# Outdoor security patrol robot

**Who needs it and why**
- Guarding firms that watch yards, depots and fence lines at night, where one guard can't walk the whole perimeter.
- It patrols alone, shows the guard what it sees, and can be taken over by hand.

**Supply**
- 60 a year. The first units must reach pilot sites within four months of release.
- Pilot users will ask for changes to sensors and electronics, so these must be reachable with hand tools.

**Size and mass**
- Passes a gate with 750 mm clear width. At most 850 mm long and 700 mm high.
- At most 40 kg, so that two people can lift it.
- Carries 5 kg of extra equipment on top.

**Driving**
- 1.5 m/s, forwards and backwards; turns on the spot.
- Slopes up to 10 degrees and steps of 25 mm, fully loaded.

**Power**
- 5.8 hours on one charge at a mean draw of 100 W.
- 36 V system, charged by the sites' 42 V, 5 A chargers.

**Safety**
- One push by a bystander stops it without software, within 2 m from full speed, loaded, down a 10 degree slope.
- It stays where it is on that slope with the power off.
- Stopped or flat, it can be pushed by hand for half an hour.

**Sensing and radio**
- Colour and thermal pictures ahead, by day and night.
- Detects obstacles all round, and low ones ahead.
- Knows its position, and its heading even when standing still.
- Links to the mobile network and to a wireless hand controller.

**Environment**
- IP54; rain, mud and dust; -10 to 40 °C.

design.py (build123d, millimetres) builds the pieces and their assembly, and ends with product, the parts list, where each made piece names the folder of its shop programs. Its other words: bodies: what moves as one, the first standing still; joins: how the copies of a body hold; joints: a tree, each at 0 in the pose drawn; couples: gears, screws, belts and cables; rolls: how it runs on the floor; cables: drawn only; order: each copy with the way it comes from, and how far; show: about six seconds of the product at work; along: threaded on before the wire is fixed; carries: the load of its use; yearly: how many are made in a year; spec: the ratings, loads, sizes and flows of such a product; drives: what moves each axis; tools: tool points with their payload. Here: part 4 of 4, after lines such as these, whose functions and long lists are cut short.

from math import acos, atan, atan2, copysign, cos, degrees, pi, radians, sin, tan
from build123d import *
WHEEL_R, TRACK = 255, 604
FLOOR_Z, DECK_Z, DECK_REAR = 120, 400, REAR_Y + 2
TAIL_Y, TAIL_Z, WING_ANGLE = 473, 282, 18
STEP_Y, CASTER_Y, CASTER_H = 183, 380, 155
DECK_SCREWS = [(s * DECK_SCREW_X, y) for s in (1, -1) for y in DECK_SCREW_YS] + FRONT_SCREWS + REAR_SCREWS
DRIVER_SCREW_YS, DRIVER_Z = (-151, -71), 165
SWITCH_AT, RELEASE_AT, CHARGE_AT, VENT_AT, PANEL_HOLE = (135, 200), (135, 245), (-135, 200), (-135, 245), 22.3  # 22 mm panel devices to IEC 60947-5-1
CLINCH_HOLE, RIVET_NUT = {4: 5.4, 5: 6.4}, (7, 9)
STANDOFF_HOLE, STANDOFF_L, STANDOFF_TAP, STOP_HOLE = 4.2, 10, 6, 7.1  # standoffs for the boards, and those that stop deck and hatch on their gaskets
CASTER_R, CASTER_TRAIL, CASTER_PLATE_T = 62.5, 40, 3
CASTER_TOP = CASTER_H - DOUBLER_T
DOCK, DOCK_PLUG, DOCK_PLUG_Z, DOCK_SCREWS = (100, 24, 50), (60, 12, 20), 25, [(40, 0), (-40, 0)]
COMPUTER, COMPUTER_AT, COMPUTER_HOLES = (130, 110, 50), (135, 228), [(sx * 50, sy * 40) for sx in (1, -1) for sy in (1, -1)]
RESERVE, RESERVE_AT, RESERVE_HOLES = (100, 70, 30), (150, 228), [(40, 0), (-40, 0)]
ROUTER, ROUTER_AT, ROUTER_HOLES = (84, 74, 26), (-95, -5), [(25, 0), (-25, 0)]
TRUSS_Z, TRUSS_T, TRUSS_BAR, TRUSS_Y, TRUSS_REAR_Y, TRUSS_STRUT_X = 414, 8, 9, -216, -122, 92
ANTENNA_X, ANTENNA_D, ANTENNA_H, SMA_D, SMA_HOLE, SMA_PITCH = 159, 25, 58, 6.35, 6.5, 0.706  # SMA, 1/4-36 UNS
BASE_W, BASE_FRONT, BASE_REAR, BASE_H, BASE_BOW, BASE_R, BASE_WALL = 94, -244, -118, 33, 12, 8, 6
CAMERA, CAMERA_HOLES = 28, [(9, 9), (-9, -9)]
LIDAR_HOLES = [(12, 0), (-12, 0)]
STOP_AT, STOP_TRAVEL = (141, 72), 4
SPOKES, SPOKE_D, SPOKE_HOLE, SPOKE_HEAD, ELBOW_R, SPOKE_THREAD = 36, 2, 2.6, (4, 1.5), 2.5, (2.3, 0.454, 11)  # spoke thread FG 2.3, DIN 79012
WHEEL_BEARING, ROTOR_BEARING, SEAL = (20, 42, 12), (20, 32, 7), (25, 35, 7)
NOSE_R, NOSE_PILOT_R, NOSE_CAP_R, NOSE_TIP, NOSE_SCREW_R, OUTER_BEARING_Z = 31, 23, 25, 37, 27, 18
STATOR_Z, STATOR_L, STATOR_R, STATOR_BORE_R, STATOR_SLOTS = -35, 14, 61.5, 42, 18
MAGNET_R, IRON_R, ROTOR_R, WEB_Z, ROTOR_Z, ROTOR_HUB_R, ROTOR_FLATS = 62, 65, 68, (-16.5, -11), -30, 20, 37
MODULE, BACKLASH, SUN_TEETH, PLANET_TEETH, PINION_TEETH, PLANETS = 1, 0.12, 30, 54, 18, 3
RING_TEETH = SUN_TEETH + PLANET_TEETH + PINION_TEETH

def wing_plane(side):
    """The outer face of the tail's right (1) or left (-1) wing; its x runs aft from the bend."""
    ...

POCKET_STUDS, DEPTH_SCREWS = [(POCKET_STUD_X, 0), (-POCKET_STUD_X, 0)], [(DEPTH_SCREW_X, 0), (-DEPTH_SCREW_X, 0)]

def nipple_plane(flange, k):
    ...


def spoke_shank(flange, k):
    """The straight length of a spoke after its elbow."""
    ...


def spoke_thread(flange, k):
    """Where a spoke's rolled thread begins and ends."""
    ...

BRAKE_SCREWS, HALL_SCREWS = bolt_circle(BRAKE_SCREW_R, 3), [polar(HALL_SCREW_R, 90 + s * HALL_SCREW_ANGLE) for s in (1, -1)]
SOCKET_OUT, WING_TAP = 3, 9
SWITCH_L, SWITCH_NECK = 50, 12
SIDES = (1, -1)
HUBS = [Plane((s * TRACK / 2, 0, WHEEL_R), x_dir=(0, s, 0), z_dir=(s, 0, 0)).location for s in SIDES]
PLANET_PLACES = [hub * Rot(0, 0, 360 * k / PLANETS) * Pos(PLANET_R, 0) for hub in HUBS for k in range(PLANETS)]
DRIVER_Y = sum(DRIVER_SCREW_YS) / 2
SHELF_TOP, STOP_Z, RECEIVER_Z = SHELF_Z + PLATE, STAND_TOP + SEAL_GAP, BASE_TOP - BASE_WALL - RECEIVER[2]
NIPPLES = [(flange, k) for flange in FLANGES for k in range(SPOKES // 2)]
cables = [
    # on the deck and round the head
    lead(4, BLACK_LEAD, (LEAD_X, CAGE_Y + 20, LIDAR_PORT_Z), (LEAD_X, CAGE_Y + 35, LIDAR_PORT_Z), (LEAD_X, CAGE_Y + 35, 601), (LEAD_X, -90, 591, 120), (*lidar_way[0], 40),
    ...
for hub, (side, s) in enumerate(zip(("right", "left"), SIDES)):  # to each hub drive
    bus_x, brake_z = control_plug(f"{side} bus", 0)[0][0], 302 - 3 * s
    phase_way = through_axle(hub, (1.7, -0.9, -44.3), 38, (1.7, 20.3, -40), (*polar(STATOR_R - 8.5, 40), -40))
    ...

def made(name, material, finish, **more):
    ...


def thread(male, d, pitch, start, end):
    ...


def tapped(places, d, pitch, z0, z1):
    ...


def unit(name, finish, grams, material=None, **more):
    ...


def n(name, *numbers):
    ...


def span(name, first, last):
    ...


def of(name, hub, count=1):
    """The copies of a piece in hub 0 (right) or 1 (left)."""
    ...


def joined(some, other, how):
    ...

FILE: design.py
def put(copies, way=None, travel=None, path=None, **more):
    step = {"put": [copies] if isinstance(copies, str) else copies, **more}
    return {**step, "path": path} if path else {**step, "from": list(way), "travel": travel} if way else step


def group(name, *steps):
    return {"group": name, "steps": list(steps)}


SHEET, BAR_STOCK, NYLON = "aluminium 5052-H32", "aluminium 6061-T6", "PA12"
BLACK, MATT, WHITE, STEEL = "#14161b paint", "#1d1e21 paint", "#f2f3f5 paint", "stainless steel"
SPOKE_KINDS = {"Inner leading spoke": ("inner", 0), "Inner trailing spoke": ("inner", 1), "Outer leading spoke": ("outer", 0), "Outer trailing spoke": ("outer", 1)}
MOTOR = "frameless outer-rotor BLDC motor 36 V 250 W, 18 slots, 20 poles, 1.6 N m, 3.3 N m at 12 A"
BRAKE = "spring-applied hollow-shaft brake 12 V 6 W, 1.3 N m"
SWIVEL = "swivel castor 125 mm, 150 high, plate 105 x 80, sealed ball bearings, 100 kg"
STOP = "emergency stop switch 22 mm, latching, 2 NC, 10 A, IP65"
ISOLATOR = "rotary main switch 22 mm, 48 V 32 A, IP65"
SELECTOR = "rotary selector switch 22 mm, 2 NO and 1 NC, 6 A, IP65"
SWITCH_THREAD = [thread(True, 22, 1.5, (0, 0, 0), (0, 0, SWITCH_NECK))]
PANEL_THREAD = [thread(True, 22, 1.5, (0, 0, 0), (0, 0, -14))]
UP, DOWN, FORE, AFT = (0, 0, 1), (0, 0, -1), (0, -1, 0), (0, 1, 0)

pieces = {
    **made("Floor tray", SHEET, BLACK), **made("Front panel", SHEET, BLACK), **made("Right panel", SHEET, BLACK), **made("Left panel", SHEET, BLACK),
    **made("Tail panel", SHEET, BLACK), **made("Deck", SHEET, BLACK), **made("Hatch", SHEET, BLACK),
    **{k: v for name in ("Deck gasket", "Hatch gasket", "Pocket gasket", "Depth camera gasket", "Face gasket", "Dome gasket", "Battery pad") for k, v in made(name, "foam", "black foam").items()},
    **made("Depth camera pocket", NYLON, MATT), **made("Axle block", BAR_STOCK, "aluminium"), **made("Torque plate", "structural steel S355", "zinc steel"),
    **made("Cross member", BAR_STOCK, "aluminium"), **made("Caster doubler", BAR_STOCK, BLACK), **made("Skid", "HDPE", "black plastic"),
    **made("Hub shell", BAR_STOCK, BLACK), **made("Hub cover", BAR_STOCK, BLACK), **made("Hub nose", BAR_STOCK, "aluminium"),
    **made("Axle", "alloy steel 42CrMo4", "zinc steel"), **made("Axle sleeve", "stainless steel 303", STEEL), **made("Seal sleeve", "stainless steel 303", STEEL),
    **made("Stator carrier", BAR_STOCK, "aluminium"), **made("Lead guard", NYLON, "white plastic"),
    **made("Rotor web", BAR_STOCK, "aluminium"), **made("Sun gear", "case-hardening steel 16MnCr5", "steel"), **made("Planet carrier", "steel C45", "steel"),
    **made("Planet post", "bearing steel 100Cr6", "steel"), **made("Planet wheel", "acetal (POM)", "white plastic"),
    **made("Planet pinion", "case-hardening steel 16MnCr5", "steel"), **made("Ring gear", "alloy steel 42CrMo4", "steel"),
    **made("Hall board", "FR4", "green"), **made("Power board", "FR4", "green"), **made("Control board", "FR4", "green"),
    **made("Battery guide", SHEET, "aluminium"), **made("Shelf rail", SHEET, "aluminium"), **made("Electronics plate", SHEET, "aluminium"), **made("Mount plate", SHEET, "#34363c paint"),
    **made("Truss spacer", BAR_STOCK, BLACK), **made("Truss", BAR_STOCK, "white paint"), **made("Head base", BAR_STOCK, "aluminium"),
    **made("Head housing", NYLON, WHITE), **made("Camera face", NYLON, MATT), **made("Lens ring", BAR_STOCK, "aluminium"), **made("Colour ring", BAR_STOCK, "aluminium"),
    **made("Camera carrier", SHEET, "aluminium"),
    **made("Lidar frame", NYLON, MATT), **made("Lidar roof", NYLON, MATT), **made("Roof bar", NYLON, MATT), **made("Dome", NYLON, WHITE), **made("Dome foot", NYLON, MATT), **made("Stop stand", NYLON, MATT),
    **{name: {"bought": standard} for name, standard in {
        "Clinch nut M4": "CLINCH M4", "Clinch nut M5": "CLINCH M5", "Floor stud": "STUD M4x12", "Caster stud": "STUD M6x25", "Skid stud": "STUD M5x25",
        "Standoff M4": "STANDOFF M4x4", "Standoff M5": "STANDOFF M5x4", "Insert M3": "INSERT M3x4", "Insert M4": "INSERT M4x6",
        "Lock nut M4": "ISO10511 M4", "Skid nut": "ISO7040 M5", "Caster nut": "ISO7040 M6", "Axle nut": "ISO10511 M16x1.5", "Axle washer": "ISO7089 M16", "Caster washer": "ISO7089 M6", "Skid washer": "ISO7089 M5",
        "Dowel": "ISO2338 4x8", "Stator pin": "ISO2338 4x8", "Cover O-ring": "ORING 140x1.5", "Block O-ring": "ORING 60x1.5", "Gland": "GLAND M12",
        "Wheel bearing inner": "BEARING 6004", "Wheel bearing outer": "BEARING 6004", "Rotor bearing inner": "BEARING 6804", "Rotor bearing outer": "BEARING 6804"}.items()},
    # Screws into metal are set in threadlocker, and those that pass a wall with no seal of their own in sealant; those of deck and hatch carry a sealing patch. None of it is drawn
    **{name: {"bought": standard, "finish": STEEL} for name, standard in {
        "Deck bolt": "ISO4762 M5x8", "Hatch screw": "ISO7380 M4x8", "Unit screw": "ISO7380 M4x8", "Depth camera screw": "ISO7380 M4x10", "Block screw": "ISO7380 M6x12",
        "Torque screw": "ISO4762 M6x20", "Frame bolt": "ISO4762 M8x16", "Floor screw": "ISO7380 M5x10", "Side screw": "ISO7380 M5x10",
        "Cover screw": "ISO10642 M4x12", "Nose screw": "ISO10642 M3x10", "Brake screw": "ISO10642 M3x8", "Guard screw": "ISO10642 M3x10", "Board screw": "ISO7380 M3x6",
        "Ring screw": "ISO10642 M4x20", "Truss screw": "ISO4762 M5x25", "Base screw": "ISO7380 M3x14", "Receiver screw": "ISO7380 M3x16", "Head screw": "ISO4762 M4x12",
        "Camera screw": "ISO7380 M3x6", "Frame screw": "ISO7380 M3x10", "Lidar screw": "ISO10642 M3x10", "Roof screw": "TAPPING 2.9x9.5", "Dome screw": "ISO4762 M4x40", "Stand screw": "ISO7380 M4x10"}.items()},
    **{name: {"bought": standard, "finish": "blackened stainless steel"} for name, standard in {"Deck screw": "ISO10642 M4x8", "Face screw": "ISO7380 M3x8", "Mount screw": "ISO7380 M4x10"}.items()},
    "Pocket stud": {"bought": "STUD M4x16", "finish": BLACK},  # coated with the tub
    "Thumb screw": unit("knurled thumb screw DIN 464 M5 x 12 with locking patch", STEEL, 15, "stainless steel 303", threads=[thread(True, 5, 0.8, (0, 0, 0), (0, 0, -12))]),
    "Standoff M3": unit("blind self-clinching standoff M3 x 10", "zinc steel", 0.8, threads=tapped([(0, 0)], 3, 0.5, STANDOFF_L, STANDOFF_L - STANDOFF_TAP)),
    "Rivet nut": unit("flush blind rivet nut M5, knurled", STEEL, 1.5, "stainless steel 304", threads=tapped([(0, 0)], 5, 0.8, -RIVET_NUT[1], -3.5)),
    "Load nut": unit("blind self-clinching nut M5, closed end", STEEL, 3.4, "stainless steel 303", threads=tapped([(0, 0)], 5, 0.8, -0.9, 7)),
    "Panel nut": unit("panel lock nut M22 x 1.5", "black plastic", 2, "PA6", threads=tapped([(0, 0)], 22, 1.5, 0, 5)),
    "Gland nut": unit("gland lock nut M12 x 1.5", "black plastic", 1, "PA6", threads=tapped([(0, 0)], 12, 1.5, 0, 4)),
    "Panel washer": unit("sealing washer 22 x 30 x 1", "black rubber", 0.4, "rubber EPDM"), "Gland washer": unit("sealing washer 12 x 15 x 1", "black rubber", 0.1, "rubber EPDM"),
    "Bonded seal": unit("bonded sealing washer M5, 10 x 1, stainless with an NBR lip", STEEL, 0.4),
    "Lead bush": unit("sealing bush for a 4 mm cable in a 7 mm hole", "black rubber", 0.2, "rubber EPDM"),
    "Edge trim": unit("edge trim for 3 mm sheet", "black rubber", 5, "rubber EPDM"),
    "Drain valve": unit("duckbill drain valve for a 10 mm hole in 3 mm sheet", "black rubber", 1, "rubber EPDM"),
    "Base O-ring": unit("O-ring 110 x 1.5", "black rubber", 0.8, "rubber NBR"),
    "Key": unit("parallel key DIN 6885 A 6 x 6 x 14", "steel", 3.5, "steel C45"),
    "Shim": unit("shim ring DIN 988 20 x 28 x 0.5", "steel", 1.2, "spring steel"),
    "Axle circlip": unit("circlip DIN 471 20 x 1.2", "blackened steel", 1.3, "spring steel", flexible=True),
    "Bore circlip": unit("circlip DIN 472 42 x 1.75", "blackened steel", 5.4, "spring steel", flexible=True),
    "Needle cage": unit("needle roller and cage assembly K 7 x 10 x 8", "steel", 1, "bearing steel 100Cr6"),
    "Shaft seal": unit("radial shaft seal DIN 3760 25 x 35 x 7", "black rubber", 6, "rubber NBR"),
    "Grommet": unit("split grommet 32 with six lanes, for a 3 mm wall", "black rubber", 10, "rubber EPDM"),
    "Tyre": unit("knobby bicycle tyre 20 x 2.4, ETRTO 61-406", "#202227 rubber", 750, "rubber NR"),
    "Inner tube": unit("inner tube 20 inch with Schrader valve", "black rubber", 170, "rubber"),
    "Rim tape": unit("elastic rim tape 20-406", "black rubber", 22, "rubber"),
    "Rim": unit("double-wall bicycle rim, ETRTO 406 x 26, 36 holes, anodised", "aluminium", 570, "aluminium 6063-T6"),
    **{kind: unit(f"J-bend spoke 2.0 x {spoke_shank(*which) + ELBOW_R:.0f}, FG 2.3, laced head {'in' if which[1] == (which[0] == 'outer') else 'out'}", STEEL, round(0.026 * spoke_shank(*which), 1), "stainless steel 304", flexible=True,
                  threads=[thread(True, *SPOKE_THREAD[:2], *spoke_thread(*which))]) for kind, which in SPOKE_KINDS.items()},
    "Nipple": unit("spoke nipple 2 x 12, FG 2.3", "nickel", 1, "brass C360", threads=tapped([(0, 0)], *SPOKE_THREAD[:2], -10, 2.5)),
    "Stator": unit(MOTOR, "copper", 640), "Magnet ring": unit(MOTOR, "steel", 330),
    "Brake body": unit(BRAKE, "zinc steel", 255, threads=tapped(BRAKE_SCREWS, 3, 0.5, STATOR_Z, STATOR_Z + 7)), "Brake disc": unit(BRAKE, "brown plastic", 15),
    "Caster plate": unit(SWIVEL, "zinc steel", 300), "Caster fork": unit(SWIVEL, "zinc steel", 320), "Caster wheel": unit(SWIVEL, "dark grey rubber", 330),
    "Battery": unit("lithium-ion battery 36 V 20 Ah with protection board, 30 A fuse and thermistor", "#27529c plastic", 5000),
    "Battery dock": unit("blind-mate dock for the battery, with contacts that float 2 mm, 48 V 40 A", "black plastic", 130, threads=tapped(DOCK_SCREWS, 5, 0.8, 0, 10)),
    "Motor driver": unit("BLDC motor driver 36 V 20 A, Hall input, CAN, safe torque off", BLACK, 230, threads=tapped([(y - DRIVER_Y, 0) for y in DRIVER_SCREW_YS], 5, 0.8, 0, 11)),
    "Contactor": unit("sealed contactor 48 V 50 A, coil 12 V 3 W", "black plastic", 120),
    "Converter": unit("DC/DC converter 36 V to 12 V 10 A, potted", "aluminium", 300),
    "Computer": unit("conduction-cooled vision computer 12 V 25 W with Wi-Fi and Bluetooth", "dark grey paint", 800, threads=tapped(COMPUTER_HOLES, 5, 0.8, 0, WING_TAP)),
    "Reserve battery": unit("LiFePO4 buffer battery 12 V 1.5 Ah with charger, protection board, 3 A fuse and thermistor", "black plastic", 280, threads=tapped(RESERVE_HOLES, 5, 0.8, 0, WING_TAP)),
    "Router": unit("cellular router 12 V 5 W", "aluminium", 130, threads=tapped(ROUTER_HOLES, 4, 0.7, 0, 8)),
    "Main switch": unit(ISOLATOR, "black plastic", 85, threads=SWITCH_THREAD), "Main switch knob": unit(ISOLATOR, "red plastic", 8),
    "Release switch": unit(SELECTOR, "black plastic", 65, threads=SWITCH_THREAD), "Release knob": unit(SELECTOR, "black plastic", 8),
    "Charge socket": unit("panel charge socket 22 mm with cap, 3 poles, 42 V 5 A, IP67", "black plastic", 25, threads=PANEL_THREAD),
    "Vent": unit("membrane vent M12 x 1.5", "black plastic", 3, threads=[thread(True, 12, 1.5, (0, 0, 0), (0, 0, -10))]),
    "Stop switch": unit(STOP, "#f0c81e plastic", 45, threads=PANEL_THREAD), "Stop button": unit(STOP, "#e0262c plastic", 12),
    "Depth camera": unit("stereo depth camera, USB 5 V 3 W, IP65", "#2b2e36 paint", 116, threads=tapped(DEPTH_SCREWS, 4, 0.7, 0, 7)),
    "Thermal camera": unit("thermal camera module 256 x 192, USB 5 V 1 W", "black plastic", 25, threads=tapped(CAMERA_HOLES, 3, 0.5, 0, 6)),
    "Colour camera": unit("colour camera module 4 MP, USB 5 V 1 W", "black plastic", 22, threads=tapped(CAMERA_HOLES, 3, 0.5, 0, 6)),
    "Thermal window": unit("germanium window 25 x 2", "#33302f glass", 5, "glass"), "Colour window": unit("coated glass window 25 x 2", "#2b3038 glass", 2.5, "glass"),
    "Base window": unit("tinted window 33 x 13 x 4", "#101114 plastic", 2, "acrylic"),
    "Lamp": unit("LED lamp module 12 V 1 W", "#6f7078 plastic", 6),
    "Lidar": unit("360 degree lidar 5 V 1 W", "#25272c plastic", 47, threads=tapped(LIDAR_HOLES, 3, 0.5, 0, 7)),
    "Satellite receiver": unit("dual-antenna RTK receiver module with camera, 12 V 5 W", "green plastic", 70),
    "Antenna": unit("helical GNSS antenna, SMA", "#16171b plastic", 22, threads=tapped([(0, 0)], SMA_D, SMA_PITCH, 0, 8)),
    "Antenna jack": unit("SMA right-angle bulkhead jack", "brass", 5, threads=[thread(True, SMA_D, SMA_PITCH, (0, 0, 0), (0, 0, TRUSS_T + 6))]),
    "SMA port": unit("SMA bulkhead connector with plug", "gold", 5, threads=[thread(True, SMA_D, SMA_PITCH, (0, 0, 0), (0, 0, -BASE_WALL - 1))]),  # the third is a spare
    "M12 port": unit("M12 bulkhead connector with plug", "black plastic", 16, threads=[thread(True, 12, 1, (0, 0, 0), (0, 0, -BASE_WALL - 2))]),
    "Radio antenna": unit("self-adhesive LTE antenna", "black plastic", 4), "Wireless antenna": unit("self-adhesive 2.4 GHz antenna", "black plastic", 4),
    "Game controller": unit("wireless game controller", "#1b1c20 plastic", 220, prop=True),
}

bodies = {"chassis": ["Floor tray-1"], "caster fork": ["Caster fork-1"], "caster wheel": ["Caster wheel-1"], "stop button": ["Stop button-1"], "switch knob": ["Main switch knob-1"], "release knob": ["Release knob-1"]}
joints = [
    {"name": "caster swivel", "type": "hinge", "on": "chassis", "moves": "caster fork", "at": [0, CASTER_Y, CASTER_TOP - 13], "axis": UP},
    {"name": "caster wheel", "type": "hinge", "on": "caster fork", "moves": "caster wheel", "at": [0, CASTER_Y + CASTER_TRAIL, CASTER_R], "axis": [1, 0, 0]},
    {"name": "stop", "type": "slide", "on": "chassis", "moves": "stop button", "at": [*STOP_AT, STOP_Z + 20], "axis": DOWN, "range": [0, STOP_TRAVEL], "holds_by": ["Stop switch-1", "Stop button-1"]},
    {"name": "main switch", "type": "hinge", "on": "chassis", "moves": "switch knob", "at": [SWITCH_AT[0], TAIL_Y + 3, SWITCH_AT[1]], "axis": AFT, "range": [0, 90], "holds_by": ["Main switch-1", "Main switch knob-1"]},
    {"name": "brake release", "type": "hinge", "on": "chassis", "moves": "release knob", "at": [RELEASE_AT[0], TAIL_Y + 3, RELEASE_AT[1]], "axis": AFT, "range": [0, 90], "holds_by": ["Release switch-1", "Release knob-1"]},
]
FASTENERS = {
    "Floor tray-1": span("Skid stud", 1, 4) + span("Caster stud", 1, 4) + span("Floor stud", 1, 4) + span("Standoff M3", 1, 6),
    "Right panel-1": span("Standoff M4", 1, 5), "Left panel-1": span("Standoff M4", 6, 10), "Front panel-1": span("Standoff M4", 11, 14) + n("Pocket stud", 1, 2),
    "Tail panel-1": span("Standoff M4", 15, 22) + ["Standoff M5-1"], "Deck-1": span("Clinch nut M4", 1, 4) + span("Load nut", 1, 4), "Stop stand-1": span("Insert M4", 7, 10), "Battery guide-1": span("Clinch nut M5", 5, 8),
    "Shelf rail-1": n("Clinch nut M5", 1, 2) + ["Rivet nut-1"], "Shelf rail-2": n("Clinch nut M5", 3, 4) + ["Rivet nut-2"], "Cross member-1": n("Rivet nut", 3, 4),
    "Electronics plate-1": span("Standoff M3", 7, 12), "Head housing-1": span("Insert M4", 1, 6) + span("Insert M3", 1, 8), "Camera face-1": n("Insert M3", 9, 10),
}
joins = [  # the tub is TIG welded along its outside corners, and its seams and bend reliefs are welded shut; the beads are not drawn
    *joined(["Front panel-1", "Right panel-1", "Left panel-1", "Tail panel-1"], "Floor tray-1", "weld"),
    *[[side, end, "weld"] for side in ("Right panel-1", "Left panel-1") for end in ("Front panel-1", "Tail panel-1")],
    *[join for piece, copies in FASTENERS.items() for join in joined(copies, piece, "press")],
    *joined(n("Lead bush", 1, 2), "Head housing-1", "press"), ["Grommet-1", "Deck-1", "press"],
    *joined(["Head base-1", "Dome-1"], "Head housing-1", "glue"), ["Stop stand-1", "Deck-1", "glue"],  # screwed, and bedded in polyurethane sealant against rain
    *joined(["Lens ring-1", "Colour ring-1", "Lamp-1", "Face gasket-1"], "Camera face-1", "glue"), ["Thermal window-1", "Lens ring-1", "glue"], ["Colour window-1", "Colour ring-1", "glue"],
    *joined(["Radio antenna-1", "Wireless antenna-1", "Dome gasket-2"], "Dome-1", "glue"), ["Dome gasket-1", "Dome foot-1", "glue"],
    ["Base window-1", "Head base-1", "glue"], ["Deck gasket-1", "Deck-1", "glue"], *joined(["Hatch gasket-1", "Battery pad-1"], "Hatch-1", "glue"),
    *joined(["Pocket gasket-1", "Depth camera gasket-1"], "Depth camera pocket-1", "glue"),
    ["Game controller-1", "Deck-1", "rests"],
]
couples, drives, wheel_steps = [], [], []

for hub, (side, s) in enumerate(zip(("right", "left"), SIDES)):
    one = lambda name: f"{name}-{hub + 1}"
    out, inward, centre = (s, 0, 0), (-s, 0, 0), lambda place, z: list((place * Pos(0, 0, z)).position)
    (inner_a, inner_b), (outer_a, outer_b) = of("Wheel bearing inner", hub, 2), of("Wheel bearing outer", hub, 2)
    rotor_inners, rotor_outers = of("Rotor bearing inner", hub, 2), of("Rotor bearing outer", hub, 2)
    bodies[f"{side} wheel"] = [*map(one, ("Hub shell", "Hub nose", "Hub cover", "Ring gear", "Rim", "Rim tape", "Inner tube", "Tyre", "Cover O-ring", "Shaft seal", "Bore circlip")), outer_a, outer_b,
                               *[c for name in ("Cover screw", "Nose screw", "Ring screw") for c in of(name, hub, 6)], *of("Nipple", hub, SPOKES),
                               *[c for kind in SPOKE_KINDS for c in of(kind, hub, SPOKES // 4)]]
    bodies[f"{side} rotor"] = [*map(one, ("Rotor web", "Magnet ring", "Sun gear", "Brake disc")), *rotor_outers]
    joints += [{"name": f"{side} {part}", "type": "hinge", "on": "chassis", "moves": f"{side} {part}", "at": centre(HUBS[hub], z), "axis": [1, 0, 0]} for part, z in (("wheel", 0), ("rotor", ROTOR_Z + ROTOR_BEARING[2]))]
    drives += [{"joint": f"{side} wheel", "by": [one("Stator"), one("Magnet ring")], "rated": 15, "peak": 30, "speed": 337, "brake": True}]
    # All bearings are sealed (2RS). The inner rings stand still under their load: the locating wheel bearing's is a light press on the ground axle, the rotor's slide on and are held between carrier and sleeve.
    # The floating wheel bearing is pressed into the loose nose by its outer ring; the axle's tip slides into it later, with anti-fretting paste.
    # The nose's face and the seal sleeve are set in sealant, which is not listed
    joins += [*joined([inner_a, one("Dowel"), one("Key")], one("Axle"), "press"), [one("Stator pin"), one("Stator carrier"), "press"],
              *joined([outer_a, one("Shaft seal")], one("Hub cover"), "press"), [outer_b, one("Hub nose"), "press"],
              *joined([*rotor_outers, one("Sun gear")], one("Rotor web"), "press"), [one("Magnet ring"), one("Rotor web"), "glue"], [one("Stator"), one("Stator carrier"), "glue"]]
    hooked = lambda flange: [put(of(kind, hub, SPOKES // 4), inward if first else out, 30) for kind, (where, first) in SPOKE_KINDS.items() if where == flange]
    planet_steps = []
    for k in range(hub * PLANETS, (hub + 1) * PLANETS):
        name = f"{side} planet {k % PLANETS + 1}"
        (wheel, pinion, post), cages = (f"Planet {part}-{k + 1}" for part in ("wheel", "pinion", "post")), of("Needle cage", k, 2)
        bodies[name] = [pinion, wheel, *cages]
        joints += [{"name": name, "type": "hinge", "on": "chassis", "moves": name, "at": centre(PLANET_PLACES[k], 0), "axis": [1, 0, 0]}]
        couples += [{"follows": name, "drive": f"{side} wheel", "ratio": RING_TEETH / PINION_TEETH, "between": [pinion, one("Ring gear")]}]
        joins += [[wheel, pinion, "press"], [post, one("Planet carrier"), "press"]]
        planet_steps += [group(name, put(pinion), put(wheel, inward, 15), put(post, inward, 35), *[put(cage, out, 30) for cage in cages]), put("@" + name, inward, 40)]
    couples += [{"follows": f"{side} rotor", "drive": f"{side} planet 1", "ratio": -PLANET_TEETH / SUN_TEETH, "between": [one("Sun gear"), f"Planet wheel-{hub * PLANETS + 1}"]}]
    wheel_steps += [
        group(f"{side} stator", put(one("Stator carrier")), put(one("Stator pin"), (0, -s, 0), 15), put([one("Brake body"), one("Brake disc")], out, 25), put(of("Brake screw", hub, 3), inward, 15),
              put(one("Stator"), out, 25), put(one("Hall board"), inward, 10), put(of("Board screw", hub, 2), inward, 15)),
        group(f"{side} rotor", put(one("Rotor web")), *[put([a, b], inward, 25) for a, b in zip(rotor_inners, rotor_outers)], put(one("Sun gear"), out, 15), put(one("Magnet ring"), inward, 30)),
        group(f"{side} carrier", put(one("Planet carrier")), *planet_steps),
        group(f"{side} cover", put(one("Hub cover")), put([inner_a, outer_a], out, 35), put(one("Bore circlip"), out, 20), put(one("Shaft seal"), inward, 15), put(one("Cover O-ring"), out, 15)),
        group(f"{side} core", put(one("Axle")), put(one("Dowel"), DOWN, 15), put(f"@{side} stator", out, 90), put(one("Lead guard"), inward, 110), put(of("Guard screw", hub, 3), inward, 120),
              put(f"@{side} rotor", out, 90), put(one("Axle sleeve"), out, 60), put(one("Key"), DOWN, 85), put(f"@{side} carrier", out, 60), put(one("Shim"), out, 25), put(one("Axle circlip"), out, 25),
              put(f"@{side} cover", inward, 120), put(one("Seal sleeve"), inward, 95)),
        group(f"{side} nose", put(one("Hub nose")), put([inner_b, outer_b], inward, 25), *hooked("outer")),
        group(f"{side} wheel", put(one("Hub shell")), put(one("Ring gear"), inward, 70), put(of("Ring screw", hub, 6), out, 40), *hooked("inner"),
              put(f"@{side} nose", out, 30), put(of("Nose screw", hub, 6), inward, 80), put(one("Rim"), out, 80),
              *[put(copy, [round(v, 3) for v in (HUBS[hub] * nipple_plane(*which).location).z_axis.direction], 40) for copy, which in zip(of("Nipple", hub, SPOKES), NIPPLES)],
              put(one("Rim tape"), in_place="wound"), put(one("Inner tube"), out, 80), put(one("Tyre"), out, 100),  # the tape is stretched on, tube and tyre are levered over the rim
              put(f"@{side} core", inward, 110), put(of("Cover screw", hub, 6), inward, 30)),
        put(f"@{side} wheel", out, 120), put(one("Axle washer"), path=[[-s * 40, 0, 0], [0, 0, 200]]), put(one("Axle nut"), path=[[-s * 40, 0, 0], [0, 0, 200]]),
    ]

from_tail = [[0, -350, 0], [0, 0, 280]]
order = [
    group("floor", put("Floor tray-1"), put(FASTENERS["Floor tray-1"][:8], UP, 30), put(FASTENERS["Floor tray-1"][8:], DOWN, 25)),
    group("front wall", put("Front panel-1"), put(n("Pocket stud", 1, 2), FORE, 20)),
    put("@floor"), put("Right panel-1", (1, 0, 0), 150), put("Left panel-1", (-1, 0, 0), 150), put("@front wall", FORE, 50), put("Tail panel-1", UP, 300),
    *[put(span("Standoff M4", first, last) + more, path=[[0, 0, -20], way, [0, 0, 60]])
      for first, last, more, way in ((1, 3, [], [-40, 40, 0]), (4, 5, [], [-40, -40, 0]), (6, 8, [], [40, 40, 0]), (9, 10, [], [40, -40, 0]), (11, 14, [], [0, 40, 0]), (15, 16, ["Standoff M5-1"], [0, -40, 0]))],
    put(n("Standoff M4", 17, 19, 21), path=[[0, -20, 0], [0, 0, -60]]), put(n("Standoff M4", 18, 20, 22), path=from_tail), put(n("Drain valve", 1, 2), DOWN, 20),
    group("main switch", put(["Main switch-1", "Main switch knob-1"]), put("Panel washer-1", AFT, 40)), put("@main switch", path=from_tail), put("Panel nut-1", AFT, 40),
    group("release switch", put(["Release switch-1", "Release knob-1"]), put("Panel washer-4", AFT, 40)), put("@release switch", path=[[0, -360, 0], [0, 0, 200]]), put("Panel nut-4", AFT, 40),
    put(["Panel washer-2", "Gland washer-1"], AFT, 20), put(["Charge socket-1", "Vent-1"], AFT, 40), put(["Panel nut-2", "Gland nut-1"], path=from_tail),
    *[step for piece, s, screws in (("Computer-1", -1, range(4)), ("Reserve battery-1", 1, range(4, 6))) for step in (
        put(piece, path=[[-s * 20, 0, 0], [0, -280, 0], [0, 0, 250]]),
        *[put(n(name, *[first + k for k in screws]), [round(v, 4) for v in wing_plane(s).z_dir], 30) for name, first in (("Bonded seal", 19), ("Side screw", 9))])],
    group("guide", put("Battery guide-1"), put(FASTENERS["Battery guide-1"], UP, 100)), put("@guide", path=from_tail), put("Battery dock-1", path=[[0, -120, 0], [0, 0, 280]]),
    put(span("Bonded seal", 9, 14), DOWN, 50), put(span("Floor screw", 1, 6), DOWN, 50),
    put("Caster doubler-1", DOWN, 40), put(["Caster plate-1", "Caster fork-1", "Caster wheel-1"], DOWN, 60), put(span("Caster washer", 1, 4), DOWN, 170), put(span("Caster nut", 1, 4), DOWN, 170),
    put(n("Skid", 1, 2), DOWN, 30), put(span("Skid washer", 1, 4), DOWN, 70), put(span("Skid nut", 1, 4), DOWN, 70),
    group("depth camera", put("Depth camera pocket-1"), put(["Pocket gasket-1", "Depth camera gasket-1"], FORE, 40), put("Depth camera-1", FORE, 40), put(n("Depth camera screw", 1, 2), AFT, 20)),
    put("@depth camera", path=[[0, 40, 0], [0, 0, 230]]), put(n("Lock nut M4", 5, 6), path=[[0, 50, 0], [0, 0, 220]]),
    put(["Contactor-1", "Converter-1", "Power board-1"], UP, 300), put(span("Lock nut M4", 1, 4) + span("Board screw", 5, 10), UP, 300),
    *[step for hub, s in enumerate(SIDES) for step in (
        put(f"Motor driver-{hub + 1}", path=[[-s * 40, 0, 0], [0, 0, 290]]), *[put(of(name, hub, 2), (s, 0, 0), 30) for name in ("Bonded seal", "Side screw")],
        group(f"block {hub + 1}", put(f"Axle block-{hub + 1}"), put(f"Block O-ring-{hub + 1}", (s, 0, 0), 10), put(f"Torque plate-{hub + 1}", (-s, 0, 0), 15), put(of("Torque screw", hub, 4), (-s, 0, 0), 30)),
        put(f"@block {hub + 1}", path=[[-s * 40, 0, 0], [0, 0, 200]]), put(of("Block screw", hub, 4), (s, 0, 0), 30),
        group(f"rail {hub + 1}", put(f"Shelf rail-{hub + 1}"), put(of("Clinch nut M5", hub, 2), (-s, 0, 0), 50), put(f"Rivet nut-{hub + 1}", UP, 40)),
        put(f"@rail {hub + 1}", path=[[-s * 40, 0, 0], [0, 0, 150]]), *[put(of(name, hub + 2, 2), (s, 0, 0), 30) for name in ("Bonded seal", "Side screw")])],
    group("rear member", put("Cross member-1"), put(FASTENERS["Cross member-1"], UP, 15)), put("@rear member", UP, 170), put("Cross member-2", UP, 170), put(span("Frame bolt", 1, 8), UP, 190),
    *wheel_steps,

    group("electronics", put("Electronics plate-1"), put(FASTENERS["Electronics plate-1"], DOWN, 20), put(["Edge trim-1", "Router-1", "Control board-1"], UP, 20), put(n("Unit screw", 1, 2), DOWN, 20),
          put(span("Board screw", 11, 16), UP, 70)),
    put("@electronics", UP, 140), put(span("Thumb screw", 1, 4), UP, 150),
    group("cameras", put("Camera carrier-1"), put(["Thermal camera-1", "Colour camera-1"], FORE, 20), put(span("Camera screw", 1, 4), AFT, 15)),
    group("face", put("Camera face-1"), put(n("Insert M3", 9, 10), AFT, 15), put(["Lens ring-1", "Colour ring-1"], FORE, 15), put(["Thermal window-1", "Colour window-1", "Lamp-1", "Face gasket-1"], AFT, 45),
          put("@cameras", AFT, 45), put(n("Camera screw", 5, 6), AFT, 15)),
    group("lidar", put("Lidar frame-1"), put("Lidar-1", UP, 70), put(n("Lidar screw", 1, 2), DOWN, 15)),
    group("base", put("Head base-1"), put("Base window-1", FORE, 15), put(span("SMA port", 1, 3), (1, 0, 0), 15), put(n("M12 port", 1, 2), (-1, 0, 0), 15)),
    group("truss", put("Truss-1"), put(n("Antenna jack", 1, 2), DOWN, 25), put(n("Antenna", 1, 2), UP, 25)),
    group("dome", put("Dome-1"), put(["Radio antenna-1", "Wireless antenna-1", "Dome gasket-2"], DOWN, 25)),
    group("foot", put("Dome foot-1"), put("Dome gasket-1", DOWN, 15)),
    group("stop stand", put("Stop stand-1"), put(FASTENERS["Stop stand-1"], DOWN, 15), put("Panel washer-3", UP, 20), put(["Stop switch-1", "Stop button-1"], UP, 70), put("Panel nut-3", DOWN, 200)),
    group("head", put("Head housing-1"), put(span("Insert M3", 1, 4), FORE, 25), put(span("Insert M3", 5, 8), UP, 15), put(span("Insert M4", 1, 6), DOWN, 35),
          put("Lead bush-1", UP, 25), put("Lead bush-2", (1, 0, 0), 15),
          put("@face", FORE, 60), put(span("Face screw", 1, 4), FORE, 25), put("@lidar", UP, 20), put(span("Frame screw", 1, 4), UP, 80), put("Lidar roof-1", UP, 25), put(span("Roof screw", 1, 4), UP, 30),
          put("Roof bar-1", UP, 15), put(n("Roof screw", 5, 6), UP, 20), put("@dome", DOWN, 20), put(span("Head screw", 4, 6), DOWN, 35), put("@base", DOWN, 50), put(span("Head screw", 1, 3), DOWN, 55),
          put(["Satellite receiver-1", "Base O-ring-1"], DOWN, 50), put(n("Receiver screw", 1, 2), DOWN, 50), put("@truss", DOWN, 90), put(span("Base screw", 1, 4), DOWN, 30)),
    group("deck", put("Deck-1"), put(FASTENERS["Deck-1"] + ["Deck gasket-1"], DOWN, 15), put("Mount plate-1", UP, 15), put(n("Mount screw", 1, 2), UP, 20), put("Grommet-1", UP, 20),
          put(span("Gland washer", 2, 4), UP, 20), put(span("Gland", 1, 3), UP, 20), put(span("Gland nut", 2, 4), DOWN, 20), put("@stop stand", UP, 50), put(span("Stand screw", 1, 4), DOWN, 60),
          put("@foot", UP, 50), put(span("Truss spacer", 1, 4), UP, 50), put("@head", UP, 50), put(n("Dome screw", 1, 2), UP, 230), put(span("Bonded seal", 15, 18), DOWN, 60), put(span("Truss screw", 1, 4), DOWN, 60)),
    put("@deck", UP, 170), put(span("Deck screw", 1, len(DECK_SCREWS)) + ["Deck bolt-1"], UP, 240),
    put("Battery-1", AFT, 270), group("hatch", put("Hatch-1"), put(["Hatch gasket-1", "Battery pad-1"], FORE, 15)), put("@hatch", AFT, 40), put(span("Hatch screw", 1, 6), AFT, 40),
    put("Game controller-1", UP, 220),
]

product = {
    "name": "Two-wheel outdoor patrol robot",
    "yearly": 60,
    "pieces": pieces,
    "bodies": bodies,
    "joins": joins,
    "joints": joints,
    "couples": couples,
    "drives": drives,
    "tools": [{"on": "Deck-1", "at": [0, 80, DECK_Z], "payload_kg": 5}],
    "carries": [{"on": ["Deck-1"], "newtons": 50}],
    "rolls": {"along": FORE, "wheels": [["right wheel", "Tyre-1"], ["left wheel", "Tyre-2"], ["caster wheel", "Caster wheel-1"]]},
    "cables": cables,
    "order": order,
    "show": [{"move": {"roll": 900}, "seconds": 2.5}, {"light": True, "seconds": 0.5}, {"move": {"caster swivel": 180}, "seconds": 0.7}, {"move": {"roll": 0}, "seconds": 2.3}],
    "spec": {"size": [2 * (TRACK / 2 + NOSE_TIP), None, None], "grams": 35000, "volts": 36, "watts": 100, "run_hours": 5.8, "ip": 54},
}
